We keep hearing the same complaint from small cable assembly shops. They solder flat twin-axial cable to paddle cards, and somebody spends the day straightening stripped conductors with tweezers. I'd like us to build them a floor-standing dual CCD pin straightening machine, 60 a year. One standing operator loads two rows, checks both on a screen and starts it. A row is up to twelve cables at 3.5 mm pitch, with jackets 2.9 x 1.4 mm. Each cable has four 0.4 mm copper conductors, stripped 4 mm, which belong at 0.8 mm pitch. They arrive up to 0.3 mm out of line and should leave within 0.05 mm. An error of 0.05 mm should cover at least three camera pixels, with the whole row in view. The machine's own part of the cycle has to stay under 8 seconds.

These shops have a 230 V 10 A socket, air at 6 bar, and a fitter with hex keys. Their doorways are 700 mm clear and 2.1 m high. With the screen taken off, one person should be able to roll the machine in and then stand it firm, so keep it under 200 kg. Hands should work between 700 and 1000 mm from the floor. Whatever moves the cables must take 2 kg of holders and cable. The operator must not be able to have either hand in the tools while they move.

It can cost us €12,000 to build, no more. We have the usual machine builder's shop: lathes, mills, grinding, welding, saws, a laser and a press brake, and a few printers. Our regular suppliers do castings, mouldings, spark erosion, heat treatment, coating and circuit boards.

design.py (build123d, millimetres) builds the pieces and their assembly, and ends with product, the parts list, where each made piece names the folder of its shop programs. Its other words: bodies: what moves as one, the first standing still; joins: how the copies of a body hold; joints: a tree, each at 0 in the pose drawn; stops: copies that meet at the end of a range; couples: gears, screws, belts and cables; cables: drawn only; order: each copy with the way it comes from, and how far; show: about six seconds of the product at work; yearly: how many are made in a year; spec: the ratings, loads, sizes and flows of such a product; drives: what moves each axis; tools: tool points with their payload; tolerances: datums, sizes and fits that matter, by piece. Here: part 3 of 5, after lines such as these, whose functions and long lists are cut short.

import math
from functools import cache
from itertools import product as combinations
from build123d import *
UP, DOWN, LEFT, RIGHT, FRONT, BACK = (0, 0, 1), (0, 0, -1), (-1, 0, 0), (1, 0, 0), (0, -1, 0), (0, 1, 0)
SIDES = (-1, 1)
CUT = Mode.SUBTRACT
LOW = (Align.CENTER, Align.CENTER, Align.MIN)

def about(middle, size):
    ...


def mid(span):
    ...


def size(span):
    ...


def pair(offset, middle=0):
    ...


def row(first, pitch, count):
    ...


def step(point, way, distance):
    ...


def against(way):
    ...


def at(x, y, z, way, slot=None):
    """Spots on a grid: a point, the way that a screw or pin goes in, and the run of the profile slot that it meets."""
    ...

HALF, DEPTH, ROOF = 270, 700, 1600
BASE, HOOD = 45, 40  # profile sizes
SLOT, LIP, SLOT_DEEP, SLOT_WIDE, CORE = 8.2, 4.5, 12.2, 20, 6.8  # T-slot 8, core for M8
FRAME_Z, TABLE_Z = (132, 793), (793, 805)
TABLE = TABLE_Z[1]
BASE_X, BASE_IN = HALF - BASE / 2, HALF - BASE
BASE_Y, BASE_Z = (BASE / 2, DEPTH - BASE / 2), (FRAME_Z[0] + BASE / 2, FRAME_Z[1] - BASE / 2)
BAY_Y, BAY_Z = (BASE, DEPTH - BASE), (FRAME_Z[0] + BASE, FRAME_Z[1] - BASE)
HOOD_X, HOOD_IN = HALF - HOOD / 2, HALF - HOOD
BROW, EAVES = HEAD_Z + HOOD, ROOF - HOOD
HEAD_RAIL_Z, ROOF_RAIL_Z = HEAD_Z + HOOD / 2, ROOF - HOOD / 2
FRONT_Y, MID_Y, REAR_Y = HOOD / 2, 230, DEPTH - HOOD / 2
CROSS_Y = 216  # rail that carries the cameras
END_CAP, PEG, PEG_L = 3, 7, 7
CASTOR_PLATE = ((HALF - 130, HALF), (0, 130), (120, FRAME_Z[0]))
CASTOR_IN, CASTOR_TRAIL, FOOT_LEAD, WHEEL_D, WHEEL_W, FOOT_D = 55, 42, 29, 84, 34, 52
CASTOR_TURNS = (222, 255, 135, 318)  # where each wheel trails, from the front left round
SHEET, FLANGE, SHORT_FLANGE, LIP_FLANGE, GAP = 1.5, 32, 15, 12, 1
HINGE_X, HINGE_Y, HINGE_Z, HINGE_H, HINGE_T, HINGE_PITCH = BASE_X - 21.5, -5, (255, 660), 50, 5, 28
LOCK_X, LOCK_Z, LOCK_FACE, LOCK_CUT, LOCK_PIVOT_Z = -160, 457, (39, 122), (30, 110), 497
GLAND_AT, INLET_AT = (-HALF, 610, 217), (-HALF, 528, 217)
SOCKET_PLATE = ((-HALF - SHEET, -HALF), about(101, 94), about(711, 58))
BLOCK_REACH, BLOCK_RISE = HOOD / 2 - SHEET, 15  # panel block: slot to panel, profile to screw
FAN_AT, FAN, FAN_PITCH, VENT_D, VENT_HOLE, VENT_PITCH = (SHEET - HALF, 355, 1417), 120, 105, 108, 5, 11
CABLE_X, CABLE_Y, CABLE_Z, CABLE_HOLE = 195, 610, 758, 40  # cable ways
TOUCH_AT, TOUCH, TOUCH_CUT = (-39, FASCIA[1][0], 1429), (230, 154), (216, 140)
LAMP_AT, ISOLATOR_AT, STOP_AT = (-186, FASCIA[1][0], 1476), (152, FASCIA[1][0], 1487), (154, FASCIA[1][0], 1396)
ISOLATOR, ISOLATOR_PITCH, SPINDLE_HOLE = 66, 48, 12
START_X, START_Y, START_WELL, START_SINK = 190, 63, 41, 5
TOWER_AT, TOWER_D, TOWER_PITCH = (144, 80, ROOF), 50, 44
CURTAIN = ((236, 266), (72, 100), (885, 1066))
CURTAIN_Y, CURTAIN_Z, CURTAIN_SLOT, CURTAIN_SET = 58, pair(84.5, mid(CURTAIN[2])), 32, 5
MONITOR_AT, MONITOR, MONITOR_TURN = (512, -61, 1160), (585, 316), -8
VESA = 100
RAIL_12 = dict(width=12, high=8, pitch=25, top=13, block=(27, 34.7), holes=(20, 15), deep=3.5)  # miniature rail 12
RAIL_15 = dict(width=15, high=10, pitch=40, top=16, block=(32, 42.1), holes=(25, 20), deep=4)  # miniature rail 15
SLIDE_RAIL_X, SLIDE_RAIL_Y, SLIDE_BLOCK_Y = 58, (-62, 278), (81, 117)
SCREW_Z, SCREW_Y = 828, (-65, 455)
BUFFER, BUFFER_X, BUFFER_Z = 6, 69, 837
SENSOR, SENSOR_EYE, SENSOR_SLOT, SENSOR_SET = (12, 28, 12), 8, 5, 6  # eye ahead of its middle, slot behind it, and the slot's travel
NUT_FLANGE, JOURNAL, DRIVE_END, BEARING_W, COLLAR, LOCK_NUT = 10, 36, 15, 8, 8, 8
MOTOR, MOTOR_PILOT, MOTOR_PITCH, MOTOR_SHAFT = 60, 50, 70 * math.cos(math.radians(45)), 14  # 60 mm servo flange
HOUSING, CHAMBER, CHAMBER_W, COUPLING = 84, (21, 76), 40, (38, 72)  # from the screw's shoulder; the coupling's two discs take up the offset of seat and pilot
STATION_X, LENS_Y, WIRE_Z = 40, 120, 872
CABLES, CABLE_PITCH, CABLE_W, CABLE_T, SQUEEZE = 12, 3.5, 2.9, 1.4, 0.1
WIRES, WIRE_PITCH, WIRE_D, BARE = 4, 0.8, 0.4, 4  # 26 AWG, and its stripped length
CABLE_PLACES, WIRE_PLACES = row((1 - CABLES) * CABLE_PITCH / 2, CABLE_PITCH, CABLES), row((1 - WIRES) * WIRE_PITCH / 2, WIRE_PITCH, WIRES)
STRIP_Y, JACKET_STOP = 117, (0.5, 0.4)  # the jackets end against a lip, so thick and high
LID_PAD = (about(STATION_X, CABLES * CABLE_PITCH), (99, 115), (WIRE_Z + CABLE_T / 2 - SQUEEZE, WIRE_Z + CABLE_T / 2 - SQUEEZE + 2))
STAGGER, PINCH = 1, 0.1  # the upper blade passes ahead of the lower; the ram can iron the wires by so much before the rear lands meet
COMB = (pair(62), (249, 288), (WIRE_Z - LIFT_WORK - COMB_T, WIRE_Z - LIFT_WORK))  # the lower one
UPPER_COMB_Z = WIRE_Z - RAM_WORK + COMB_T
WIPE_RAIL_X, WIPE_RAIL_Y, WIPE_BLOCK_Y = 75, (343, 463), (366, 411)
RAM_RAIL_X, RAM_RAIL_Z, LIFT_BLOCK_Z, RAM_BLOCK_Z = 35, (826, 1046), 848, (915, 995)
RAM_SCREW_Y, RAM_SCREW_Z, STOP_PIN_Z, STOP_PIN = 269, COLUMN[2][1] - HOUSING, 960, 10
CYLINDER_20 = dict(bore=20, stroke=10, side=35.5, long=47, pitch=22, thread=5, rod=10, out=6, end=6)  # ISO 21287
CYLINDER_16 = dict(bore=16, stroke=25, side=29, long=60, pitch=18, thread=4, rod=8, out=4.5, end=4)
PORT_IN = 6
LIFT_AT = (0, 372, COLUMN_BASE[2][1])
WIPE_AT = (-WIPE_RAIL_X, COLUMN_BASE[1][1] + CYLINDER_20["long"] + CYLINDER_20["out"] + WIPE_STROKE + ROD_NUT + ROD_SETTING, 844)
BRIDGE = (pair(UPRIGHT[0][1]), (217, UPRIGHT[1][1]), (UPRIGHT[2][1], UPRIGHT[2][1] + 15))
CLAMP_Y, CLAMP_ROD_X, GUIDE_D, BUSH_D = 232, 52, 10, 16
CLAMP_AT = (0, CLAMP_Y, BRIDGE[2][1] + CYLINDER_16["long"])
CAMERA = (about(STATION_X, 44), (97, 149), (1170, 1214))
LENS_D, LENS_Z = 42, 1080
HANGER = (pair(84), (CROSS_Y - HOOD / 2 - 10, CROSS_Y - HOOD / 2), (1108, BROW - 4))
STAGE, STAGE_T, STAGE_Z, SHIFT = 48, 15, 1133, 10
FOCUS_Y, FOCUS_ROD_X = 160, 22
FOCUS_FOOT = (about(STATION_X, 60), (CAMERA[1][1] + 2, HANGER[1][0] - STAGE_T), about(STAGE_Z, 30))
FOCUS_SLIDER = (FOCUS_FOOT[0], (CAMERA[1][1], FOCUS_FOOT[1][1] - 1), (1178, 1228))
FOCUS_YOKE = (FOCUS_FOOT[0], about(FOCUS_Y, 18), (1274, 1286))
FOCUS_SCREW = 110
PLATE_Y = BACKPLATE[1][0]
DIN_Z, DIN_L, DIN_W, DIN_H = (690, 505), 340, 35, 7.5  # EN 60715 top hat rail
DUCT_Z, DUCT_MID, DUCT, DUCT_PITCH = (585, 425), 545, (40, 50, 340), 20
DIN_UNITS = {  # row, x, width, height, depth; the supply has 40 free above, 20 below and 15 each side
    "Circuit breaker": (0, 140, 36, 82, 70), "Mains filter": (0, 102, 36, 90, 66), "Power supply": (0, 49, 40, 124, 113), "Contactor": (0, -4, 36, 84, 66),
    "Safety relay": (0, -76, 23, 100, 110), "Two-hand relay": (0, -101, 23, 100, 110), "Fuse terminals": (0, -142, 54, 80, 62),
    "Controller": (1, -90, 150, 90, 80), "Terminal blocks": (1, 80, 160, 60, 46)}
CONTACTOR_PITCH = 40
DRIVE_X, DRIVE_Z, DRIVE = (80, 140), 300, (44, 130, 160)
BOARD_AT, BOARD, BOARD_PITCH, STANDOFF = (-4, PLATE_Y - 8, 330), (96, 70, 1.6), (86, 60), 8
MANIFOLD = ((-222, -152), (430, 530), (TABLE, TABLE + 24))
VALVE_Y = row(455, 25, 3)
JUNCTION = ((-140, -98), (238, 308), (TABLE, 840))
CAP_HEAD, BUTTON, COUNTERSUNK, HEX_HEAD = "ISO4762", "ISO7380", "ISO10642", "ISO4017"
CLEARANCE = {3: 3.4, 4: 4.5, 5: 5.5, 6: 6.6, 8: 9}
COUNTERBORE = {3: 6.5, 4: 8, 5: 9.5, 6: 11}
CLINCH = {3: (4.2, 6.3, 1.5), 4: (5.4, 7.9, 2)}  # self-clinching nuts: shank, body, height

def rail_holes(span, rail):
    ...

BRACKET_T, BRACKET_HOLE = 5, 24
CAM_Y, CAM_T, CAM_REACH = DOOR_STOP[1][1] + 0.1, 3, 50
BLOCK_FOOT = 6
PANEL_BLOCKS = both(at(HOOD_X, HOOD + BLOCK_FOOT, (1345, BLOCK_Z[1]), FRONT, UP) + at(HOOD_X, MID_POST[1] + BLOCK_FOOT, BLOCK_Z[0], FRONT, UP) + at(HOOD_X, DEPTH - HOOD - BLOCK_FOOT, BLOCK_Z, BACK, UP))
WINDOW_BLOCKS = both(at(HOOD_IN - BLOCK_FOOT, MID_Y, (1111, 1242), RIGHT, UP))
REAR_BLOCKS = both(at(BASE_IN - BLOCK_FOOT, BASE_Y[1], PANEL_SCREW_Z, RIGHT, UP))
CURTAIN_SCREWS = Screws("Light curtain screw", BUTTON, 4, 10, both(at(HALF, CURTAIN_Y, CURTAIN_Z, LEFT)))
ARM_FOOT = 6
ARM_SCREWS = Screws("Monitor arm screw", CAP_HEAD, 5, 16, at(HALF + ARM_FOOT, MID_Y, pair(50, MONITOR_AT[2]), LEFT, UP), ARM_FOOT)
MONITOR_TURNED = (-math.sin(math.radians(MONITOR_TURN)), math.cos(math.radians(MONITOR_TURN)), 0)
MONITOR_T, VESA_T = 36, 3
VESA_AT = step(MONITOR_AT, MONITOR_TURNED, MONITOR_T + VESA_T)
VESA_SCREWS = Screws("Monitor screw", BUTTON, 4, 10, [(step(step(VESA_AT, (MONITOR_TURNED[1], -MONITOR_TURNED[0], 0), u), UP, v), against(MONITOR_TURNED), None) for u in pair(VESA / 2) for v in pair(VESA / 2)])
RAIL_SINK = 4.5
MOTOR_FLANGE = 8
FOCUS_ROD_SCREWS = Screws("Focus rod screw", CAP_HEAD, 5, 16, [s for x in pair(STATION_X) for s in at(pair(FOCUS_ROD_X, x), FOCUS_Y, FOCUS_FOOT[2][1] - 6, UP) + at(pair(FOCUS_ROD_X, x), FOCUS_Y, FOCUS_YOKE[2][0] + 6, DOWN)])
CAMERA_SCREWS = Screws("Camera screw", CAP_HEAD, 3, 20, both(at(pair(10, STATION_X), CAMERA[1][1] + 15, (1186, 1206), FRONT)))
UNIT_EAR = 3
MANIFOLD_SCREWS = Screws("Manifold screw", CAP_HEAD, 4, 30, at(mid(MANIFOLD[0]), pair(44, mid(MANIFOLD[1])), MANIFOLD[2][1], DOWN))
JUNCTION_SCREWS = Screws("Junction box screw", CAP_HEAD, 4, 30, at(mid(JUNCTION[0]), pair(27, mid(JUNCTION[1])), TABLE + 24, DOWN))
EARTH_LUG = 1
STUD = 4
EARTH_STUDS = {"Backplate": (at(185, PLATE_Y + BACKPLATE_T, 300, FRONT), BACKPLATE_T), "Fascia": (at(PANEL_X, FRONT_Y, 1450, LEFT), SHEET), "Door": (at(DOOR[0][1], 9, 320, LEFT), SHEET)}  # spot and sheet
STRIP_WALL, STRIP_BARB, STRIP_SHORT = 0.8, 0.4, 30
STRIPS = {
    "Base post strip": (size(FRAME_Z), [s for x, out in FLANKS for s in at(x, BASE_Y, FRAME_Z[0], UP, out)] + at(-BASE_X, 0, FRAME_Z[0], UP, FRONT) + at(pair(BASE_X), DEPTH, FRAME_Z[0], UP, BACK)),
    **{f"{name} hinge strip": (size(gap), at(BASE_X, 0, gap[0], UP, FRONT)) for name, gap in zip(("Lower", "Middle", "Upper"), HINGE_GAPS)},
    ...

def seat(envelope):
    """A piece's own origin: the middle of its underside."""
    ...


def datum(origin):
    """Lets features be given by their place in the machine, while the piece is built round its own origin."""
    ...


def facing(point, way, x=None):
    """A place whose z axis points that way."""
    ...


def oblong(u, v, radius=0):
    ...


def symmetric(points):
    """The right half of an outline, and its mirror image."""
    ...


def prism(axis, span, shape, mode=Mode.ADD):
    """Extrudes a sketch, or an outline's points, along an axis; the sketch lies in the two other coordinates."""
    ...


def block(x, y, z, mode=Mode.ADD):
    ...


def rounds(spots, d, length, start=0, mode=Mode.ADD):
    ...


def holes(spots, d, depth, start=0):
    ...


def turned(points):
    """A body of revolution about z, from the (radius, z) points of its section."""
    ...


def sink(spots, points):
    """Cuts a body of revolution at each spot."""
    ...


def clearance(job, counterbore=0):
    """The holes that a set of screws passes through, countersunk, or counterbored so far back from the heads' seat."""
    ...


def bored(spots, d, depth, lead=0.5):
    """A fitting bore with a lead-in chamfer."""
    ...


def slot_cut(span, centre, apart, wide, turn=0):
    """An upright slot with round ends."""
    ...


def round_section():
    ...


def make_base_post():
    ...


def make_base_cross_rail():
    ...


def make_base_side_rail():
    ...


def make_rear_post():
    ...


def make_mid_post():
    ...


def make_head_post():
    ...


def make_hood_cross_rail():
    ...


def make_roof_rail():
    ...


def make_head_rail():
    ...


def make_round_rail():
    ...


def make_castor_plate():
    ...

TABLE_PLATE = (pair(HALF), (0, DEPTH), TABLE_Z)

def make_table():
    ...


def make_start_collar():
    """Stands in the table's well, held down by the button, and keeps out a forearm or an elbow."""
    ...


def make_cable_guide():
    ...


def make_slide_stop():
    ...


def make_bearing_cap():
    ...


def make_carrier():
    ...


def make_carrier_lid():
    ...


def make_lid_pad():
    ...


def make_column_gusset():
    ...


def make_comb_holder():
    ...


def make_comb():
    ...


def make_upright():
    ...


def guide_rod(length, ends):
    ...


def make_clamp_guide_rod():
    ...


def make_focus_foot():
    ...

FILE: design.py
def make_focus_rod():
    return guide_rod(FOCUS_YOKE[2][0] - FOCUS_FOOT[2][1], [UP, DOWN])


def make_focus_slider():
    z = FOCUS_SLIDER[2]
    screw = at(STATION_X, FOCUS_Y, z[1], DOWN)
    with BuildPart() as slider, datum(FOCUS_SLIDER):
        block(*FOCUS_SLIDER)
        bored([spot for end, way in zip(z, (UP, DOWN)) for spot in at(pair(FOCUS_ROD_X, STATION_X), FOCUS_Y, end, way)], GUIDE_D + 0.03, size(z) / 2)
        holes(screw, 13, 8)  # room for the focus screw's nut
        holes(screw, 6, 24)
        holes(screw, CLEARANCE[6], size(z) - 24, 24)
        clearance(CAMERA_SCREWS, 8)
    return slider.part


def make_focus_yoke():
    with BuildPart() as yoke, datum(FOCUS_YOKE):
        block(*FOCUS_YOKE)
        clearance(FOCUS_ROD_SCREWS, 8)
        holes(at(STATION_X, FOCUS_Y, FOCUS_YOKE[2][1], DOWN), 6.2, size(FOCUS_YOKE[2]))
    return yoke.part


def make_valve_board():
    with BuildPart() as board:
        Box(*BOARD, align=LOW)
        with GridLocations(*BOARD_PITCH, 2, 2):
            Hole(1.6)
    return board.part


# ---------------------------------------------------------------- bought: fasteners and fittings
def axial(z=0, way=UP):
    return at(0, 0, z, way)


def hexagon(across_flats, span, mode=Mode.ADD):
    with BuildSketch() as sketch:
        RegularPolygon(across_flats / 2, 6, major_radius=False)
    prism("z", span, sketch.sketch, mode)


@cache
def screw(standard, d, length):
    r, tip = d / 2, min(0.12 * d, 0.6)
    if standard == CAP_HEAD:
        head, key = {3: 2.75, 4: 3.5, 5: 4.25, 6: 5}[d], {3: 2.5, 4: 3, 5: 4, 6: 5}[d]
        section = [(r, 0), (head, 0), (head, 0.9 * d), (0.9 * head, d), (0, d)]
    elif standard == BUTTON:
        head, key = {3: 2.85, 4: 3.8, 5: 4.75, 8: 7}[d], {3: 2, 4: 2.5, 5: 3, 8: 5}[d]
        section = [(r, 0), (head, 0), (head, 0.08 * d), (0.85 * head, 0.28 * d), (0.42 * head, 0.55 * d), (0, 0.55 * d)]
    elif standard == COUNTERSUNK:
        key = {4: 2.5, 5: 3, 8: 5}[d]
        section = [(r, -0.62 * d), (1.12 * d, 0), (0, 0)]
    else:
        key, section = {6: 10}[d], [(r, 0), (0, 0)]
    with BuildPart() as part:
        add(turned([(0, -length), (r - tip, -length), (r, tip - length), *section]))
        if standard == HEX_HEAD:
            hexagon(key, (0, 0.4 * key))
        else:
            hexagon(key, (section[-1][1] - 0.45 * d, section[-1][1]), CUT)
    return part.part


def screws(job):
    return [facing(point, against(way)) * screw(job.standard, job.d, job.length) for point, way, _ in job.spots]


@cache
def nut(d, across_flats, high):
    with BuildPart() as part:
        hexagon(across_flats, (0, high))
        Hole(d / 2)
    return part.part


def make_lock_nut():
    with BuildPart() as part:
        hexagon(10, (0, 5.2))
        add(turned([(0, 5.2), (4.7, 5.2), (4, 7), (0, 7)]))
        Hole(3)
    return part.part


@cache
def flange_nut():
    with BuildPart() as part:
        add(turned([(0, 0), (5, 0), (5, 0.8), (3.5, 1.5), (0, 1.5)]))
        hexagon(7, (0, 4.6))
        Hole(STUD / 2)
    return part.part


@cache
def clinch_nut(d):
    shank, body, high = CLINCH[d]
    return turned([(d / 2, -0.9), (shank / 2, -0.9), (shank / 2, 0), (body / 2, 0), (body / 2, high), (d / 2, high)])


def bearing_nut(spec):
    """A square nut on the screw's journal, locked by a set screw of its own."""
    d, flats = spec["journal"], spec["lock"]
    with BuildPart() as part:
        Box(flats, flats, LOCK_NUT, align=LOW)
        Cylinder(0.62 * flats, LOCK_NUT, align=LOW, mode=Mode.INTERSECT)
        Hole(d / 2)
        holes(at(flats / 2, 0, LOCK_NUT / 2, LEFT), 1.5, 1.5)
    return part.part


def make_circlip():
    with BuildPart() as clip:
        with BuildSketch():
            with Locations((0, 0.3)):
                Circle(5)
            with Locations((0, -4.6)):
                RectangleRounded(6.6, 4.6, 1)
            Circle(3.8, mode=CUT)
            Rectangle(1.8, 10, align=(Align.CENTER, Align.MAX), mode=CUT)
            with Locations((-2.1, -5.4), (2.1, -5.4)):
                Circle(0.6, mode=CUT)
        extrude(amount=0.8)
    return clip.part


@cache
def ring(outside, bore, length):
    with BuildPart() as part:
        Cylinder(outside / 2, length, align=LOW)
        Hole(bore / 2)
    return part.part


@cache
def dowel(d, length):
    return turned([(0, 0), (0.4 * d, 0), (d / 2, 0.1 * d), (d / 2, length - 0.1 * d), (0.4 * d, length), (0, length)])


def make_hammer_nut():
    with BuildPart() as part:
        add(turned([(0, -5), (7, -5), (9.5, -2.5), (9.5, 0), (3.9, 0), (3.9, 2.2), (0, 2.2)]))
        Box(7.8, 20, 20, mode=Mode.INTERSECT)
        Hole(2.5)
        with Locations(facing((0, 4.2, -5), DOWN)):  # a sprung ball bears on the slot's floor, and keeps the nut where it is put
            add(dome(2.6, SLOT_DEEP - LIP - 5))
    return part.part


def make_panel_block():
    with BuildPart() as part:
        block((-9, BLOCK_REACH), pair(10), (0, 22))
        holes(axial(), CLEARANCE[5], BLOCK_FOOT)
        holes(axial(BLOCK_FOOT), COUNTERBORE[5], 22)
        holes(at(BLOCK_REACH, 0, BLOCK_RISE, LEFT), 4, 10)
    return part.part


def make_corner_bracket():
    leg = 38
    with BuildPart() as part:
        prism("z", pair(14), [(0, 0), (leg, 0), (leg, BRACKET_T), (BRACKET_T, leg), (0, leg)])
        block((BRACKET_T, leg), (BRACKET_T, leg), pair(11), CUT)
        holes(at(BRACKET_HOLE, 0, 0, BACK) + at(0, BRACKET_HOLE, 0, RIGHT), CLEARANCE[5], BRACKET_T)
    return part.part


def end_cap(section):
    with BuildPart() as part:
        extrude(section, END_CAP)
        add(turned([(0, 0), *[point for z in row(0, -PEG_L / 3, 3) for point in ((PEG / 2 + 0.03, z), (PEG / 2 + 0.03, z - 1), (PEG / 2 - 0.3, z - PEG_L / 3))], (0, -PEG_L)]))  # barbed peg
    return part.part


def make_post_cap():
    with BuildSketch() as section:
        RectangleRounded(HOOD, HOOD, 3)
    return end_cap(section.sketch)


def make_round_cap():
    return end_cap(round_section())


def slot_strips(name):
    """U-shaped strips that snap in behind the slot's lips and lie flush with the profile's face."""
    (length, spots), outer, inner, tip = STRIPS[name], SLOT / 2, SLOT / 2 - STRIP_WALL, -LIP - 2
    with BuildPart() as strip:
        prism("z", (0, length), symmetric([(outer, 0), (outer, -LIP), (outer + STRIP_BARB, -LIP), (outer - STRIP_BARB, tip), (inner, tip), (inner, -STRIP_WALL)]))
    return [facing(point, run, Vector(out).cross(Vector(run))) * strip.part for point, run, out in spots]


@cache
def grommet(hole, wall):
    r = hole / 2
    return turned([(r - 3, -2), (r + 3, -2), (r + 3, 0), (r, 0), (r, wall), (r + 1, wall), (r, wall + 2), (r - 3, wall + 2)])


def make_monitor_grommet():
    with BuildPart() as part:
        add(grommet(CABLE_HOLE, SHEET))
        rounds(axial(), CABLE_HOLE - 6, 1)  # a membrane, slit for the two leads
        slot_cut((0, 1), (0, 0), 8, 7, 90)
    return part.part


def make_tie_saddle():
    with BuildPart() as part:
        block(pair(6), pair(11), (0, 9))
        block(pair(6), (4, 9), (3, 6), CUT)
        holes(axial(), 3, 7)
    return part.part


def make_buffer():
    return turned([(0, -BUFFER), (4, -BUFFER), (5, 1 - BUFFER), (5, 0), (2, 0), (2, 6), (0, 6)])


def make_door_bumper():
    with BuildPart() as part:
        Cylinder(7.5, 30, align=LOW)  # the shut door presses it 1 mm on its stop
        holes(axial(), 4, 9)
    return part.part


# ---------------------------------------------------------------- bought: castors, hinges, lock
CASTOR_H, SWIVEL = CASTOR_PLATE[2][0], 14
AXLE = (CASTOR_TRAIL, -WHEEL_W / 2, WHEEL_D / 2 - CASTOR_H)


def make_castor_fork():
    x, z, cheek = AXLE[0], AXLE[2], WHEEL_W / 2 + 1
    with BuildPart() as fork:
        prism("y", pair(cheek + 3), [(-FOOT_LEAD - 14, -SWIVEL, 3), (-FOOT_LEAD - 14, -SWIVEL - 34, 6), (x - 4, z - 16, 9), (x + 13, z - 8, 6), (x + 16, -SWIVEL - 14, 4), (x - 12, -SWIVEL, 8)])
        prism("y", pair(cheek), [(-80, -SWIVEL - 3), (-80, -CASTOR_H), (x + 30, -CASTOR_H), (x + 30, -SWIVEL - 24), (x - 13, -SWIVEL - 3)], CUT)
        add(turned([(0, -SWIVEL), (29, -SWIVEL), (29, -8), (24, -7), (24, -5), (28, -4), (28, 0), (6, 0), (6, size(CASTOR_PLATE[2])), (0, size(CASTOR_PLATE[2]))]))
        rounds(at(x, -cheek - 7, z, BACK), 10, 2 * cheek + 14)
        with Locations((-FOOT_LEAD, 0, -CASTOR_H)):  # the levelling foot, screwed down
            add(turned([(0, 0), (FOOT_D / 2, 0), (FOOT_D / 2, 10, 3), (11, 19), (11, 28), (6, 28), (6, 62), (11, 62), (11, CASTOR_H - SWIVEL - 1), (0, CASTOR_H - SWIVEL - 1)]))
    return fork.part


def make_castor_tyre():
    return turned([(29, 0), (WHEEL_D / 2, 0, 11), (WHEEL_D / 2, WHEEL_W, 11), (29, WHEEL_W)])


def make_castor_hub():
    return turned([(5.1, 0), (11, 0), (11, 4), (25, 4), (25, 0), (29, 0), (29, WHEEL_W), (25, WHEEL_W), (25, WHEEL_W - 4), (11, WHEEL_W - 4), (11, WHEEL_W), (5.1, WHEEL_W)])


def hinge_leaf(side):
    knuckle, hole = HINGE_H / 4, BASE_X - HINGE_X
    with BuildPart() as leaf:
        prism("y", (0, HINGE_T), oblong(sorted((0, side * 31)), pair(HINGE_H / 2), 2))
        holes(axial(-HINGE_H / 2), 2 * HINGE_T + 0.4, HINGE_H)
        for low, high in [(-HINGE_H / 2, -knuckle), (knuckle, HINGE_H / 2)] if side > 0 else [(-knuckle, knuckle - 0.2)]:
            rounds(axial(low), 2 * HINGE_T, high - low)
            block(sorted((0, side * (HINGE_T + 2))), (0, HINGE_T), (low, high))
        rounds(axial(-HINGE_H / 2), 5 if side > 0 else 5.1, HINGE_H, mode=Mode.ADD if side > 0 else CUT)
        sink(at(side * hole, 0, pair(HINGE_PITCH / 2), BACK), [(0, 0), (5.6, 0), (2.75, 2.85), (2.75, HINGE_T), (0, HINGE_T)])
    return leaf.part


def make_hinge_fixed_leaf():
    return hinge_leaf(1)


def make_hinge_door_leaf():
    return hinge_leaf(-1)


LOCK_AT = (LOCK_X, 0, LOCK_PIVOT_Z)
LOCK_KEY, CAM_SQUARE = -67, 7


def make_lock_case():
    middle = LOCK_Z - LOCK_PIVOT_Z
    with BuildPart() as case:
        prism("y", (-2, 0), oblong(about(0, LOCK_FACE[0]), about(middle, LOCK_FACE[1]), 6))
        prism("y", (0, 16), oblong(about(0, LOCK_CUT[0] - 0.4), about(middle, LOCK_CUT[1] - 0.4), 2))
        for side in SIDES:  # spring claws behind the door
            prism("z", about(middle, 40), [(side * 14, SHEET), (side * 15.5, SHEET), (side * 14, 9)])
            block(about(side * 13, 1.6), (0, 16), about(middle, 44), CUT)
        rounds(at(0, 16, 0, BACK), 24, CAM_Y - 16.2)
        holes(at(0, -2, 0, BACK), 10.2, CAM_Y + 2)
        prism("y", (19.9, 24.1), [(1.5, -1.5), (1.5, 9.5), (-7, 7), (-9.5, -1.5)], CUT)  # a quarter turn between stops
    return case.part


def make_lock_handle():
    with BuildPart() as handle:
        prism("y", (-7, -2.2), oblong(pair(12), (-94, 13), 7))
        rounds(at(0, -2.2, 0, BACK), 10, CAM_Y + 2.2)
        block((-8, 0), (20, 24), pair(1.5))
        block(about(0, CAM_SQUARE), (CAM_Y, CAM_Y + CAM_T - 0.2), about(0, CAM_SQUARE))
        holes(at(0, CAM_Y + CAM_T, 0, FRONT), 5, 10)
        holes(at(0, -7, LOCK_KEY, BACK), 17, 2)
    return handle.part


def make_lock_cam():
    with BuildPart() as cam:
        prism("y", (CAM_Y, CAM_Y + CAM_T), oblong((-CAM_REACH, 10), pair(10), 8))
        block(about(0, CAM_SQUARE + 0.1), (CAM_Y, CAM_Y + CAM_T), about(0, CAM_SQUARE + 0.1), CUT)
    return cam.part


def make_lock_button():
    with BuildPart() as button:
        rounds(at(0, -8, LOCK_KEY, BACK), 17, 3)
    return button.part


# ---------------------------------------------------------------- bought: guides and drives
def rail_section(rail, play=0):
    half, waist, high = rail["width"] / 2 + play, rail["width"] / 2 - 1 + play, rail["high"]
    return symmetric([(half, -play), (half, 0.45 * high), (waist, 0.58 * high), (waist, 0.68 * high), (half, 0.8 * high), (half, high + play)])


def profile_rail(rail, span):
    with BuildPart() as part:
        prism("x", about(0, size(span)), rail_section(rail))
        with Locations(*[(place - mid(span), 0, rail["high"]) for place in rail_holes(span, rail)]):
            CounterBoreHole(1.75, 3, RAIL_SINK)
    return part.part


def rail_block(rail):
    (wide, long), top = rail["block"], rail["top"]
    with BuildPart() as part:
        block(about(0, 0.63 * long), about(0, wide), (top / 4, top))
        block(about(0, long), about(0, wide - 1), (top / 4, top - 0.5))
        prism("x", about(0, long), rail_section(rail, 0.1), CUT)
        holes(block_taps(rail), 3, rail["deep"] + 0.5)
    return part.part


def block_taps(rail):
    return at(pair(rail["holes"][1] / 2), pair(rail["holes"][0] / 2), rail["top"], DOWN)


def ball_screw(spec, floating_end):
    r, length, journal, end = spec["d"] / 2, spec["thread"], spec["journal"] / 2, spec["end"] / 2
    tail = [(4, length), (4, length + 7), (3.8, length + 7), (3.8, length + 7.9), (4, length + 7.9), (4, length + 10), (0, length + 10)] if floating_end else [(0, length)]
    return turned([(0, -JOURNAL - DRIVE_END), (end, -JOURNAL - DRIVE_END), (end, -JOURNAL), (journal, -JOURNAL), (journal, 0), (r, 0), (r, length), *tail])


def ball_nut(spec):
    with BuildPart() as part:
        rounds(axial(0, DOWN), spec["flange"][0], NUT_FLANGE)
        Box(*spec["flange"], 2 * NUT_FLANGE, mode=Mode.INTERSECT)
        with PolarLocations(spec["circle"] / 2, 4, 45):
            Hole(spec["hole"] / 2)
        rounds(axial(), spec["nut"][0], spec["nut"][1] - NUT_FLANGE)
        Hole(spec["d"] / 2 + 0.2)
    return part.part


def bearing(bore, outside, width):
    """Inner and outer ring."""
    race = bore + 0.32 * (outside - bore)
    return ring(race, bore, width), ring(outside, race + 0.2, width)


def coupling(end):
    length = size(COUPLING)
    with BuildPart() as part:
        add(turned([(end / 2, 0), (15, 0), (15, 12), (12, 12), (12, 22), (15, 22), (15, length), (MOTOR_SHAFT / 2, length), (MOTOR_SHAFT / 2, 15), (end / 2, 15)]))
        holes(at(11, 15, (6, length - 6), FRONT), 5.5, 10)  # clamp screws
    return part.part


def servo_stator(length):
    """Flange face on z = 0, the plugs toward +y."""
    with BuildPart() as part:
        prism("z", (20 - length, 0), oblong(pair(MOTOR / 2), pair(MOTOR / 2), 3))
        rounds(axial(20 - length, DOWN), MOTOR - 6, 20)
        rounds(axial(), MOTOR_PILOT, 3)
        corner = at(pair(MOTOR_PITCH / 2), pair(MOTOR_PITCH / 2), 0, DOWN)
        holes(corner, CLEARANCE[5], MOTOR_FLANGE)
        for (x, y, _), _, _ in corner:
            block(about(1.1 * x, 15), about(1.1 * y, 15), (-length, -MOTOR_FLANGE), CUT)
        for z in servo_plugs(length):
            block(pair(9), (MOTOR / 2 - 4, MOTOR / 2 + SERVO_PLUG), about(-z, 16))
        holes(axial(3, DOWN), MOTOR_SHAFT + 0.2, length - 24)
        holes(axial(-16, DOWN), 30.6, length - 56)
    return part.part


SERVO_PLUG = 12


def servo_plugs(length):
    """Power and encoder plug, back from the flange."""
    return length - 42, length - 10


def servo_rotor(length):
    r = MOTOR_SHAFT / 2
    return turned([(0, 30), (r, 30), (r, -16.2), (15, -16.2), (15, 40.2 - length), (r, 40.2 - length), (r, 28 - length), (0, 28 - length)])


PISTON_AT, PISTON = 12, 10


def cylinder_taps(spec):
    square = pair(spec["pitch"] / 2)
    return at(square, square, 0, UP) + at(square, square, spec["long"], DOWN)


def cylinder_ports(spec):
    return at(0, -spec["side"] / 2, (PORT_IN, spec["long"] - PORT_IN), BACK)


def reed_grooves(spec):
    return [(side * (spec["side"] / 2 - 1.7), 0, z) for side, z in zip(SIDES, (4, spec["long"] - 24))]


def cylinder_body(spec):
    """Rear face on z = 0, the rod toward +z, the ports toward -y."""
    with BuildPart() as part:
        prism("z", (0, spec["long"]), oblong(about(0, spec["side"]), about(0, spec["side"]), 3))
        holes(axial(PISTON_AT), spec["bore"], PISTON + spec["stroke"])
        holes(axial(PISTON_AT), spec["rod"] + 0.1, spec["long"])
        holes(cylinder_taps(spec), spec["thread"], 2 * spec["thread"])
        holes(cylinder_ports(spec), 5, 4.5)
        holes([((x, y, 0), UP, None) for x, y, _ in reed_grooves(spec)], 4, spec["long"])
    return part.part


def cylinder_rod(spec, stud=0):
    r, piston, top = spec["rod"] / 2, spec["bore"] / 2 - 0.05, spec["long"] + spec["out"]
    with BuildPart() as part:
        add(turned([(0, PISTON_AT), (piston, PISTON_AT), (piston, PISTON_AT + PISTON), (r, PISTON_AT + PISTON), (r, top), (0, top)]))
        rounds(axial(top), 8, stud) if stud else holes(axial(top, DOWN), spec["end"], 2 * spec["end"] + 2)
    return part.part


THROTTLE_OUT = (15, 0, 10)


def make_throttle():
    with BuildPart() as part:
        add(turned([(0, -3.5), (2.5, -3.5), (2.5, 0), (4, 0), (4, 4), (4.5, 4), (4.5, 16), (2, 16), (2, 19), (3, 19), (3, 23), (0, 23)]))
        rounds(at(0, 0, THROTTLE_OUT[2], RIGHT), 8, THROTTLE_OUT[0])
    return part.part


def make_sensor():
    with BuildPart() as part:
        block(about(0, SENSOR[0]), about(0, SENSOR[1]), (0, SENSOR[2]))
        slot_cut((0, 6), (0, SENSOR_SLOT), SENSOR_SET, CLEARANCE[3], 90)
        slot_cut((6, SENSOR[2]), (0, SENSOR_SLOT), SENSOR_SET, COUNTERBORE[3], 90)
    return part.part


def make_guide_bush():
    bore, body = GUIDE_D / 2 + 0.02, size(BRIDGE[2])
    return turned([(bore, -body), (BUSH_D / 2, -body), (BUSH_D / 2, 0), (11, 0), (11, 3), (bore, 3)])


def make_cable_row():
    """Twelve stripped twin-axial cables, taped into a row, as the carrier holds them."""
    tail, strip = -112, STRIP_Y - LENS_Y
    with BuildPart() as part:
        with BuildSketch() as jackets:
            with GridLocations(CABLE_PITCH, 1, CABLES, 1):
                RectangleRounded(CABLE_W, CABLE_T, 0.4)
        prism("y", (tail, strip), jackets.sketch)
        block(pair(CABLE_PLACES[-1]), (tail + 4, tail + 14), about(CABLE_T / 2, 0.2))
        block(about(0, size(LID_PAD[0])), [y - LENS_Y for y in LID_PAD[1]], (CABLE_T / 2 - SQUEEZE, CABLE_T), CUT)  # flattened under the lid's pad
        rounds(at([cable + wire for cable in CABLE_PLACES for wire in WIRE_PLACES], strip, 0, BACK), WIRE_D, BARE)
    return part.part


# ---------------------------------------------------------------- bought: vision
CAMERA_AT = (STATION_X, LENS_Y, CAMERA[2][0])
CAMERA_PLUG = (0, 136, CAMERA[2][1] + 34)


def make_camera_case():
    with BuildPart() as part, datum(CAMERA_AT):
        prism("z", CAMERA[2], oblong(*CAMERA[:2], 4))
        holes(CAMERA_SCREWS.spots, 3, CAMERA_SCREWS.length + 1)
    return part.part


def make_camera_back():
    top = CAMERA[2][1] + 3
    with BuildPart() as part, datum(CAMERA_AT):
        prism("z", (CAMERA[2][1], top), oblong(*CAMERA[:2], 4))
        prism("z", (top, CAMERA_PLUG[2] - 8), oblong(about(STATION_X, 20), about(CAMERA_PLUG[1], 14), 3))
        rounds(at(STATION_X, CAMERA_PLUG[1], top, UP), 11, CAMERA_PLUG[2] - top)
    return part.part


def make_camera_front():
    with BuildPart() as part, datum(CAMERA_AT):
        prism("z", (CAMERA[2][0] - 6, CAMERA[2][0]), oblong(*CAMERA[:2], 4))
        holes(at(*CAMERA_AT, DOWN), 25.4, 6)  # C-mount
    return part.part


LENS_L = CAMERA[2][0] - 6 - LENS_Z


def make_lens():
    r = LENS_D / 2
    with BuildPart() as part:
        add(turned([(0, 4), (12.7, 4), (12.7, 0), (17, 0), (17, -22), (r, -24), (r, -46), (r - 1.5, -47), (r - 1.5, -50), (r, -51), (r, -72), (r - 1.5, -73), (r - 1.5, -76), (r, -77), (r, -LENS_L), (r - 4, -LENS_L), (r - 6, 5 - LENS_L), (0, 4 - LENS_L)]))
        rounds(at(2 - r, 0, -64, LEFT) + at(0, 2 - r, -36, FRONT), 5, 9)  # locks of focus and iris
    return part.part


STAGE_BASE = 8


def stage_dovetail(play):
    return [(-STAGE_BASE, -8 - play), (play + 3 - STAGE_BASE, -10 - play), (play + 3 - STAGE_BASE, 10 + play), (-STAGE_BASE, 8 + play)]


def make_stage_base():
    with BuildPart() as part:
        block(about(0, STAGE), (-STAGE_BASE, 0), about(0, STAGE))
        prism("x", about(0, STAGE), stage_dovetail(0.05), CUT)
        rounds(at(0, 0, 6, FRONT), 3, 7)  # stop pin
        holes(at(pair(16), 0, pair(18), FRONT), 4, 7)
        rounds(at(-16, -4, STAGE / 2, UP), 6, 24)  # pinion knob and lock
        rounds(at(-16, -7, STAGE / 2 + 22, UP), 13, 20)
        rounds(at(0, -4, -STAGE / 2, DOWN), 7, 9)
    return part.part


def make_stage_table():
    with BuildPart() as part:
        block(about(0, STAGE), (-STAGE_T, -STAGE_BASE), about(0, STAGE))
        prism("x", about(0, STAGE), stage_dovetail(0))
        block(pair(SHIFT + 1.5), (-7.3, 0), about(6, 3.2), CUT)
        holes(at(pair(10), -STAGE_T, 0, BACK), 4, 7)
    return part.part


def make_focus_screw():
    with BuildPart() as part:
        add(turned([(0, -FOCUS_SCREW), (3, -FOCUS_SCREW), (3, 0), (6, 0), (6, 9), (12, 9), (12, 15), (0, 15)]))
    return part.part


SCREEN = (about(0, MONITOR[0] - 16), (0.5, 1.5), (18 - MONITOR[1] / 2, MONITOR[1] / 2 - 8))


def make_monitor_case():
    with BuildPart() as part:
        prism("y", (0, 12), oblong(about(0, MONITOR[0]), about(0, MONITOR[1]), 4))
        prism("y", (12, MONITOR_T), oblong(pair(170), (-140, 80), 30))
        block(about(0, size(SCREEN[0]) + 3), (0, SCREEN[1][1]), about(mid(SCREEN[2]), size(SCREEN[2]) + 3), CUT)
        holes(at(pair(VESA / 2), MONITOR_T, pair(VESA / 2), FRONT), 4, 10)
    return part.part


def slab(envelope):
    with BuildPart() as part:
        block(*envelope)
    return part.part


ARM_AT = (HALF, MID_Y, MONITOR_AT[2])


def make_monitor_arm():
    z = MONITOR_AT[2]
    pivots = [(HALF + 26, MID_Y), (450, 160), step(VESA_AT, MONITOR_TURNED, 20)[:2]]
    with BuildPart() as part, datum(ARM_AT):
        prism("x", (HALF, HALF + ARM_FOOT), oblong(about(MID_Y, 38), about(z, 126), 5))
        block((HALF, pivots[0][0]), about(MID_Y, 24), about(z, 50))
        rounds([((x, y, z - 32), UP, None) for x, y in pivots], 34, 64)
        for (x, y), (u, v) in zip(pivots, pivots[1:]):
            with Locations(Pos((x + u) / 2, (y + v) / 2, z) * Rot(0, 0, math.degrees(math.atan2(v - y, u - x)))):
                Box(math.dist((x, y), (u, v)), 22, 40)
        with Locations(Pos(VESA_AT) * Rot(0, 0, MONITOR_TURN)):
            block(pair(60), (-VESA_T, 0), pair(60))
            block(pair(12), (0, 20), pair(20))
        clearance(ARM_SCREWS)
        clearance(VESA_SCREWS)
    return part.part


def make_light_bar():
    with BuildPart() as part:
        prism("x", pair(150), [(-8, 0), (8, 0), (8, -14, 6), (-8, -14, 6)])
        holes(at(pair(130), 0, 0, DOWN), 4, 9)
    return part.part


# ---------------------------------------------------------------- bought: controls, with the panel's face on z = 0
TOUCH_GLASS = (about(0, TOUCH[0] - 6), (26 - TOUCH[1] / 2, TOUCH[1] / 2 - 7), (6, 7))
TOUCH_VIEW = (about(0, 172), about(10, 94), TOUCH_GLASS[2])
TOUCH_DEEP = 32


def make_touch_case():
    with BuildPart() as part:
        prism("z", (0, 7), oblong(about(0, TOUCH[0]), about(0, TOUCH[1]), 6))
        block(*TOUCH_GLASS, CUT)
        prism("z", (-TOUCH_DEEP, 0), oblong(about(0, TOUCH_CUT[0] - 1), about(0, TOUCH_CUT[1] - 1), 3))
        for x, side in combinations(pair(70), SIDES):  # spring claws behind the fascia
            edge = TOUCH_CUT[1] / 2
            prism("x", about(x, 16), [(side * (edge - 1), -SHEET), (side * (edge + 0.5), -SHEET), (side * (edge - 1), -10)])
            block(about(x, 20), about(side * (edge - 3), 2), (-TOUCH_DEEP, 0), CUT)
    return part.part


def make_touch_bezel():
    with BuildPart() as part:
        block(*TOUCH_GLASS)
        block(*TOUCH_VIEW, CUT)
    return part.part


@cache
def panel_body(collar, high, length, d=22):
    return turned([(0, -length), (d / 2, -length), (d / 2, 0), (collar / 2, 0), (collar / 2, high - 0.8), (collar / 2 - 0.8, high), (0, high)])


@cache
def dome(d, high):
    return turned([(0, 0), (d / 2, 0), (d / 2, high, 0.45 * high), (0, high)])


def make_button_body():
    with BuildPart() as part:
        add(panel_body(29, START_SINK + 2, 40 - START_SINK))
        holes(axial(START_SINK + 2, DOWN), 6, 5)
    return part.part

def make_button_cap():
    with BuildPart() as part:
        add(dome(21, 2))
        rounds(axial(0, DOWN), 6.03, 4)
    return part.part


def make_stop_head():
    return turned([(0, 0), (11, 0), (11, 9), (20, 12), (20, 27, 6), (0, 29)])


def make_stop_contacts():
    with BuildPart() as part:
        Cylinder(15, 14, align=LOW)
        block(pair(15), pair(19), (14, 44))
        holes(axial(), 22, 13)
    return part.part


def make_usb_socket():
    with BuildPart() as part:
        add(panel_body(26, 2, 22))
        prism("z", (0, 2), oblong(pair(16), pair(22), 2))
        for y in pair(4.5):
            block(pair(6.5), about(y, 5.5), (-8, 2), CUT)
    return part.part


def make_isolator_plate():
    with BuildPart() as part:
        prism("z", (0, 6), oblong(about(0, ISOLATOR), about(0, ISOLATOR), 4))
        sink(at(pair(ISOLATOR_PITCH / 2), pair(ISOLATOR_PITCH / 2), 6, DOWN), [(0, 0), (4.48, 0), (2.25, 2.23), (2.25, 6), (0, 6)])
        Hole(4.1)
    return part.part


def make_isolator_knob():
    with BuildPart() as part:
        add(turned([(0, -8), (4, -8), (4, 6), (26, 6), (26, 17, 3), (0, 17)]))
        prism("z", (17, 32), oblong(pair(6), pair(25), 4))
    return part.part


ISOLATOR_DEEP = 52


def make_isolator_body():
    with BuildPart() as part:
        prism("z", (-ISOLATOR_DEEP, -SHEET), oblong(pair(29), pair(29), 3))
        holes(at(pair(ISOLATOR_PITCH / 2), pair(ISOLATOR_PITCH / 2), -SHEET, DOWN), 4, 12)
        holes(axial(-SHEET, DOWN), 8.1, 7)
    return part.part


TOWER_JOINT, TOWER_BODY, TOWER_TIER = 55, (96, 154), 47


def make_tower_foot():
    with BuildPart() as part:
        prism("z", (0, 5), oblong(pair(29), pair(18), 6))
        add(turned([(0, 5), (12, 5), (12, 24), (8, 30), (8, TOWER_BODY[0]), (TOWER_D / 2 - 1, TOWER_BODY[0]), (TOWER_D / 2, TOWER_BODY[1]), (0, TOWER_BODY[1])]))
        rounds(at(0, -10, TOWER_JOINT, BACK), 40, 20)
        rounds(at(0, -12, TOWER_JOINT, BACK), 24, 24)
        holes(at(0, -12, TOWER_JOINT, BACK), 9, 3)
        rounds(at(pair(TOWER_PITCH / 2), 0, 0, UP), 9, 12)
        holes(at(pair(TOWER_PITCH / 2), 0, 0, UP), 4, 11)
    return part.part


def make_tower_tier():
    r = TOWER_D / 2
    return turned([(0, 0), (r - 2, 0), (r - 2, 3), (r, 3), (r, TOWER_TIER, 1.5), (0, TOWER_TIER)])


CURTAIN_AT = tuple(mid(span) for span in CURTAIN)
CURTAIN_CASE = ((CURTAIN[0][0] + 2, CURTAIN[0][1]), CURTAIN[1], about(CURTAIN_AT[2], 106))


def make_curtain_case():
    with BuildPart() as part, datum(CURTAIN_AT):
        prism("z", CURTAIN_CASE[2], oblong(*CURTAIN[:2], 4))
        block((CURTAIN[0][0], CURTAIN_CASE[0][0]), about(CURTAIN_AT[1], 18), CURTAIN_CASE[2], CUT)
    return part.part


def make_curtain_ends():
    with BuildPart() as part, datum(CURTAIN_AT):
        for span, z in zip(((CURTAIN[2][0], CURTAIN_CASE[2][0]), (CURTAIN_CASE[2][1], CURTAIN[2][1])), CURTAIN_Z):
            prism("z", span, oblong(*CURTAIN[:2], 4))
            block((HALF - SHEET - 10, HALF - SHEET), (CURTAIN_Y - 7, CURTAIN_AT[1]), about(z, 12))
        block((CURTAIN[0][0], CURTAIN_CASE[0][0]), about(CURTAIN_AT[1], 18), CURTAIN_CASE[2])
        holes(CURTAIN_SCREWS.spots, 4, 12)
    return part.part


FAN_T = 25


def make_fan():
    with BuildPart() as part:
        prism("z", (0, FAN_T), oblong(about(0, FAN), about(0, FAN), 6))
        holes(axial(), FAN - 4, FAN_T)
        holes(at(pair(FAN_PITCH / 2), pair(FAN_PITCH / 2), 0, UP), 4, FAN_T)
        rounds(axial(2), 42, FAN_T - 2)
        with PolarLocations(39, 4, 45):
            with Locations((0, 0, FAN_T - 1.5)):
                Box(42, 4, 3)
        with PolarLocations(37, 7):
            with Locations((0, 0, 11)):
                Box(36, 24, 1.5, rotation=(35, 0, 0))
    return part.part


def make_gland():
    with BuildPart() as part:
        add(turned([(0, -10), (10, -10), (10, 0), (10, 9), (13, 9), (13, 24, 4), (8, 29), (0, 29)]))
        hexagon(26, (0, 5))
        Hole(4.05)  # drawn up on the cord
    return part.part


def make_air_inlet():
    with BuildPart() as part:
        add(turned([(0, -20), (8, -20), (8, 6), (7, 6), (7, 20), (0, 20)]))
        hexagon(19, (0, 6))
        Hole(4.1)
    return part.part


# ---------------------------------------------------------------- bought: electrics and air
def make_din_rail():
    with BuildPart() as part:
        half = [(0, 13.5), (1 - DIN_H, 13.5), (1 - DIN_H, DIN_W / 2), (-DIN_H, DIN_W / 2), (-DIN_H, 12.5), (-1, 12.5)]
        prism("x", about(0, DIN_L), half + [(y, -z) for y, z in reversed(half)])
        holes(at(pair(150), 0, 0, FRONT), CLEARANCE[4], 1)
    return part.part


def din_unit(name):
    wide, high, deep = DIN_UNITS[name][2:]
    shoulder = min(deep - 6, 48)
    with BuildPart() as part:
        block(about(0, wide), (-DIN_H - shoulder, -DIN_H), about(0, high))
        block(about(0, wide), (-DIN_H - deep, -DIN_H), about(0, high - 36))
        for side in SIDES:  # spring claws behind the rail's edges
            edge = DIN_W / 2
            prism("x", about(0, min(wide, 20)), [(y, side * z) for y, z in [(-DIN_H, edge), (1 - DIN_H, edge), (1 - DIN_H, edge - 0.5), (-3, edge + 0.6), (-3, edge + 1.2), (-DIN_H, edge + 1.2)]])
        poles = max(2, round(wide / 12))
        holes(at(row(wide / poles / 2 - wide / 2, wide / poles, poles), -DIN_H - shoulder, pair(high / 2 - 9), BACK), 5, 4)  # terminal screws
    return part.part


def make_duct():
    wide, deep, long = DUCT
    with BuildPart() as part:
        block(about(0, long), (-deep, 0), about(0, wide))
        block(about(0, long), (-deep, -2), about(0, wide - 3), CUT)
        with Locations(*[(x, -deep / 2 - 5, 0) for x in row(-8 * DUCT_PITCH, DUCT_PITCH, 17)]):
            Box(11, deep - 10, wide, mode=CUT)
        holes(at(pair(130), 0, 0, FRONT), CLEARANCE[4], 2)
    return part.part


def finned_unit(wide, deep, high):
    with BuildPart() as part:
        block(about(0, wide), (-deep, 0), about(0, high))
        block(about(0, 30), (-UNIT_EAR, 0), about(0, high + 32))
        with Locations(*[(x, -deep, 40) for x in row(10 - wide / 2, 6, int((wide - 14) / 6))]):
            Box(3, 8, 60, mode=CUT)
        holes(at(0, 0, pair(high / 2 + 8), FRONT), CLEARANCE[4], UNIT_EAR)
    return part.part


@cache
def earth_lug(d):
    with BuildPart() as part:
        Cylinder(1.2 * d, EARTH_LUG, align=LOW)
        block((0, 16), pair(2), (0, EARTH_LUG))
        block((8, 16), pair(2), (0, 4))
        Hole(d / 2 + 0.15)
    return part.part


VALVE_TOP = MANIFOLD[2][1] + 30
VALVE_PORT_X = pair(8, mid(MANIFOLD[0]) + 14)


def make_manifold():
    x, y, z = MANIFOLD
    with BuildPart() as part, datum(MANIFOLD):
        block(x, y, z)
        for place in VALVE_Y:
            block(x, about(place, 18), (z[1], VALVE_TOP))
            rounds(at(VALVE_PORT_X, place, VALVE_TOP, UP), 10, 12)
        clearance(MANIFOLD_SCREWS)
    return part.part


def make_junction_box():
    with BuildPart() as part, datum(JUNCTION):
        prism("z", JUNCTION[2], oblong(*JUNCTION[:2], 3))
        clearance(JUNCTION_SCREWS, 14)
    return part.part


REGULATOR_OUT, REGULATOR_Y = 21, (-52, 22)


def make_regulator():
    with BuildPart() as part:
        block((-2 * REGULATOR_OUT, 0), REGULATOR_Y, pair(18))
        with Locations((-REGULATOR_OUT, 0, 0)):
            add(turned([(0, -90), (5, -90), (5, -80), (17, -76, 6), (17, -18), (17, 30), (14, 30), (14, 62), (0, 62)]))
        block((-34, -8), (-50, -24), (18, 58))  # dump valve's coil and pressure switch
        rounds(at(-2 * REGULATOR_OUT, 0, 0, LEFT), 44, 16)  # gauge
        holes(at(0, pair(12), 0, LEFT), 4, 9)
    return part.part


# ---------------------------------------------------------------- places
def home(envelope):
    return Pos(seat(envelope))


def twins(origin):
    """The places of a pair, left first."""
    x, y, z = seat(origin) if isinstance(origin[0], tuple) else origin
    return [Pos(side * x, y, z) for side in SIDES]


def on(spots, part, shift=0):
    return [facing(step(point, way, shift), way) * part for point, way, _ in spots]


CASTORS = [Pos(x, y, CASTOR_H) * Rot(0, 0, turn) for (x, y), turn in zip([(-1, CASTOR_IN), (1, CASTOR_IN), (1, DEPTH - CASTOR_IN), (-1, DEPTH - CASTOR_IN)], CASTOR_TURNS) for x in [x * (HALF - CASTOR_IN)]]
CORNERS = [Pos(x, y, 0) * Rot(0, 0, 90 * k) * Pos(-HALF, 0, 0) * home(CASTOR_PLATE) for k, (x, y) in enumerate([(HALF, 0), (HALF, DEPTH), (-HALF, DEPTH), (-HALF, 0)])]
ROUND_RAILS = [facing((side * (HALF - END_CAP), FRONT_Y, z), (-side, 0, 0), FRONT) for side, z in zip(SIDES, (HEAD_RAIL_Z, ROOF_RAIL_Z))]
ROUND_CAPS = [rail * end for rail in ROUND_RAILS for end in (facing((0, 0, 0), DOWN, BACK), Pos(0, 0, 2 * (HALF - END_CAP)))]
SLIDE_SCREW, RAM_SCREW = facing((0, SCREW_Y[1], SCREW_Z), FRONT, RIGHT), facing((0, RAM_SCREW_Y, RAM_SCREW_Z), DOWN, RIGHT)
SLIDE_DRIVE, RAM_DRIVE = SLIDE_SCREW * Rot(180, 0, 0), RAM_SCREW * Rot(180, 0, 0)  # z from the shoulder to the motor
SLIDE_FLANGE, RAM_FLANGE = SLIDE_SCREW * Pos(0, 0, -HOUSING), RAM_SCREW * Pos(0, 0, -HOUSING) * Rot(0, 0, 180)
LIFT, WIPE, CLAMP = facing(LIFT_AT, UP, LEFT), facing(WIPE_AT, FRONT, LEFT), facing(CLAMP_AT, DOWN, BACK)
CYLINDERS = [(LIFT, CYLINDER_20, RIGHT), (WIPE, CYLINDER_20, RIGHT), (CLAMP, CYLINDER_16, DOWN)]  # place, size, where the tubes leave
THROTTLES = [place * facing(point, against(way), out) for place, spec, out in CYLINDERS for point, way, _ in cylinder_ports(spec)]
REEDS = [place * Pos(point) for place, spec, _ in CYLINDERS for point in reed_grooves(spec)]
CAMERAS, STAGES = twins(CAMERA_AT), twins((STATION_X, HANGER[1][0], STAGE_Z))
FOCUS_KNOBS = twins((STATION_X, FOCUS_Y, FOCUS_YOKE[2][1]))
CURTAINS = [twins(CURTAIN_AT)[0] * Rot(0, 180, 0), Pos(CURTAIN_AT)]
MONITOR_PLACE = Pos(MONITOR_AT) * Rot(0, 0, MONITOR_TURN)
TOUCH_PLACE, LAMP, STOP, ISOLATOR_PLACE = (facing(point, FRONT, RIGHT) for point in (TOUCH_AT, LAMP_AT, STOP_AT, ISOLATOR_AT))
START_BUTTONS = twins((START_X, START_Y, TABLE - START_SINK))
USB_AT = (SOCKET_PLATE[0][0], mid(SOCKET_PLATE[1]), mid(SOCKET_PLATE[2]))
USB, GLAND, INLET = (facing(point, LEFT) for point in (USB_AT, GLAND_AT, INLET_AT))
LEGEND = 1.5
BLOCK_FACES = [LEFT if point[0] < 0 else RIGHT for point, _, _ in PANEL_BLOCKS] + [FRONT] * len(WINDOW_BLOCKS) + [BACK] * len(REAR_BLOCKS) + [LEFT, RIGHT]
STUD_FEET = [(step(point, way, sheet), way, None) for spots, sheet in EARTH_STUDS.values() for point, way, _ in spots]


def behind(place, wall):
    return place * Pos(0, 0, -wall) * Rot(180, 0, 0)


def din_place(name, number=0):
    rail, x = DIN_UNITS[name][:2]
    return Pos(x - number * CONTACTOR_PITCH, PLATE_Y, DIN_Z[rail])


if __name__ == "__main__":
    base_post, base_cross_rail, base_side_rail, castor_plate = make_base_post(), make_base_cross_rail(), make_base_side_rail(), make_castor_plate()
    rear_post, mid_post, head_post, hood_cross_rail = make_rear_post(), make_mid_post(), make_head_post(), make_hood_cross_rail()
    roof_rail, head_rail, round_rail, round_cap, post_cap = make_roof_rail(), make_head_rail(), make_round_rail(), make_round_cap(), make_post_cap()
    castor_fork, castor_tyre, castor_hub, corner_bracket = make_castor_fork(), make_castor_tyre(), make_castor_hub(), make_corner_bracket()
    hammer_nut, panel_block, tie_saddle, door_bumper = make_hammer_nut(), make_panel_block(), make_tie_saddle(), make_door_bumper()
    fixed_leaf, door_leaf, slide_stop, buffer, bearing_cap = make_hinge_fixed_leaf(), make_hinge_door_leaf(), make_slide_stop(), make_buffer(), make_bearing_cap()
    slide_rail, wiping_rail, ram_rail = profile_rail(RAIL_12, SLIDE_RAIL_Y), profile_rail(RAIL_15, WIPE_RAIL_Y), profile_rail(RAIL_15, RAM_RAIL_Z)
    block_12, block_15, sensor, throttle = rail_block(RAIL_12), rail_block(RAIL_15), make_sensor(), make_throttle()
    bearing_608, bearing_7000, bearing_7001 = bearing(8, 22, 7), bearing(10, 26, BEARING_W), bearing(12, 28, BEARING_W)
    body_20, guide_bush, lock_nut = cylinder_body(CYLINDER_20), make_guide_bush(), make_lock_nut()
    button_body, button_cap, start_collar = make_button_body(), make_button_cap(), make_start_collar()
    carrier, lid, lid_pad, cable_row = make_carrier(), make_carrier_lid(), make_lid_pad(), make_cable_row()
    gusset, holder, upright, clamp_rod = make_column_gusset(), make_comb_holder(), make_upright(), make_clamp_guide_rod()
    stage_base, stage_table, focus_foot, focus_rod = make_stage_base(), make_stage_table(), make_focus_foot(), make_focus_rod()
    focus_slider, focus_yoke, focus_screw, lens = make_focus_slider(), make_focus_yoke(), make_focus_screw(), make_lens()
    camera_case, camera_back, camera_front = make_camera_case(), make_camera_back(), make_camera_front()
    curtain_case, curtain_ends, tower_tier = make_curtain_case(), make_curtain_ends(), make_tower_tier()
    din_rail, duct, contactor, servo_drive = make_din_rail(), make_duct(), din_unit("Contactor"), finned_unit(*DRIVE)
    comb, cable_guide, earth_stud = make_comb(), make_cable_guide(), turned([(0, 0), (2, 0), (2, 9.5), (1.5, 10), (0, 10)])
    flipped = Pos(0, seat(COMB)[1] - STAGGER, UPPER_COMB_Z) * Rot(0, 180, 0)

    assembly = Compound(children=[
        *[Pos(x, y, FRAME_Z[0]) * base_post for x in pair(BASE_X) for y in BASE_Y],  # Base post
        *[facing((-BASE_IN, y, z), RIGHT) * base_cross_rail for z in BASE_Z for y in BASE_Y],  # Base cross rail
        *[facing((x, BAY_Y[0], z), BACK) * base_side_rail for z in BASE_Z for x in pair(BASE_X)],  # Base side rail
        *[place * castor_plate for place in CORNERS],  # Castor plate
        *[place * castor_fork for place in CASTORS],  # Castor fork
        *[place * facing(AXLE, BACK) * castor_hub for place in CASTORS],  # Castor hub
        *[place * facing(AXLE, BACK) * castor_tyre for place in CASTORS],  # Castor tyre
        home(TABLE_PLATE) * make_table(),  # Table-1
        *[Pos(x, REAR_Y, TABLE) * rear_post for x in pair(HOOD_X)],  # Rear post
        *[Pos(x, REAR_Y, ROOF - END_CAP) * post_cap for x in pair(HOOD_X)],  # Post cap
        *[Pos(x, MID_Y, TABLE) * mid_post for x in pair(HOOD_X)],  # Mid post
        *[Pos(x, FRONT_Y, BROW) * head_post for x in pair(HOOD_X)],  # Head post
        *[facing((-HOOD_IN, y, z), RIGHT) * hood_cross_rail for y, z in ((CROSS_Y, HEAD_RAIL_Z), (REAR_Y, ROOF_RAIL_Z))],  # Hood cross rail
        *[facing((x, HOOD, ROOF_RAIL_Z), BACK) * roof_rail for x in pair(HOOD_X)],  # Roof rail
        *[facing((x, HOOD, HEAD_RAIL_Z), BACK) * head_rail for x in pair(HOOD_X)],  # Head rail
        *[place * round_rail for place in ROUND_RAILS],  # Round rail
        *[place * round_cap for place in ROUND_CAPS],  # Round cap
        *[Pos(side * HOOD_IN, HOOD, z) * Rot(0, 0, 45 + 45 * side) * corner_bracket for side in SIDES for z in (HEAD_RAIL_Z, ROOF_RAIL_Z)],  # Corner bracket
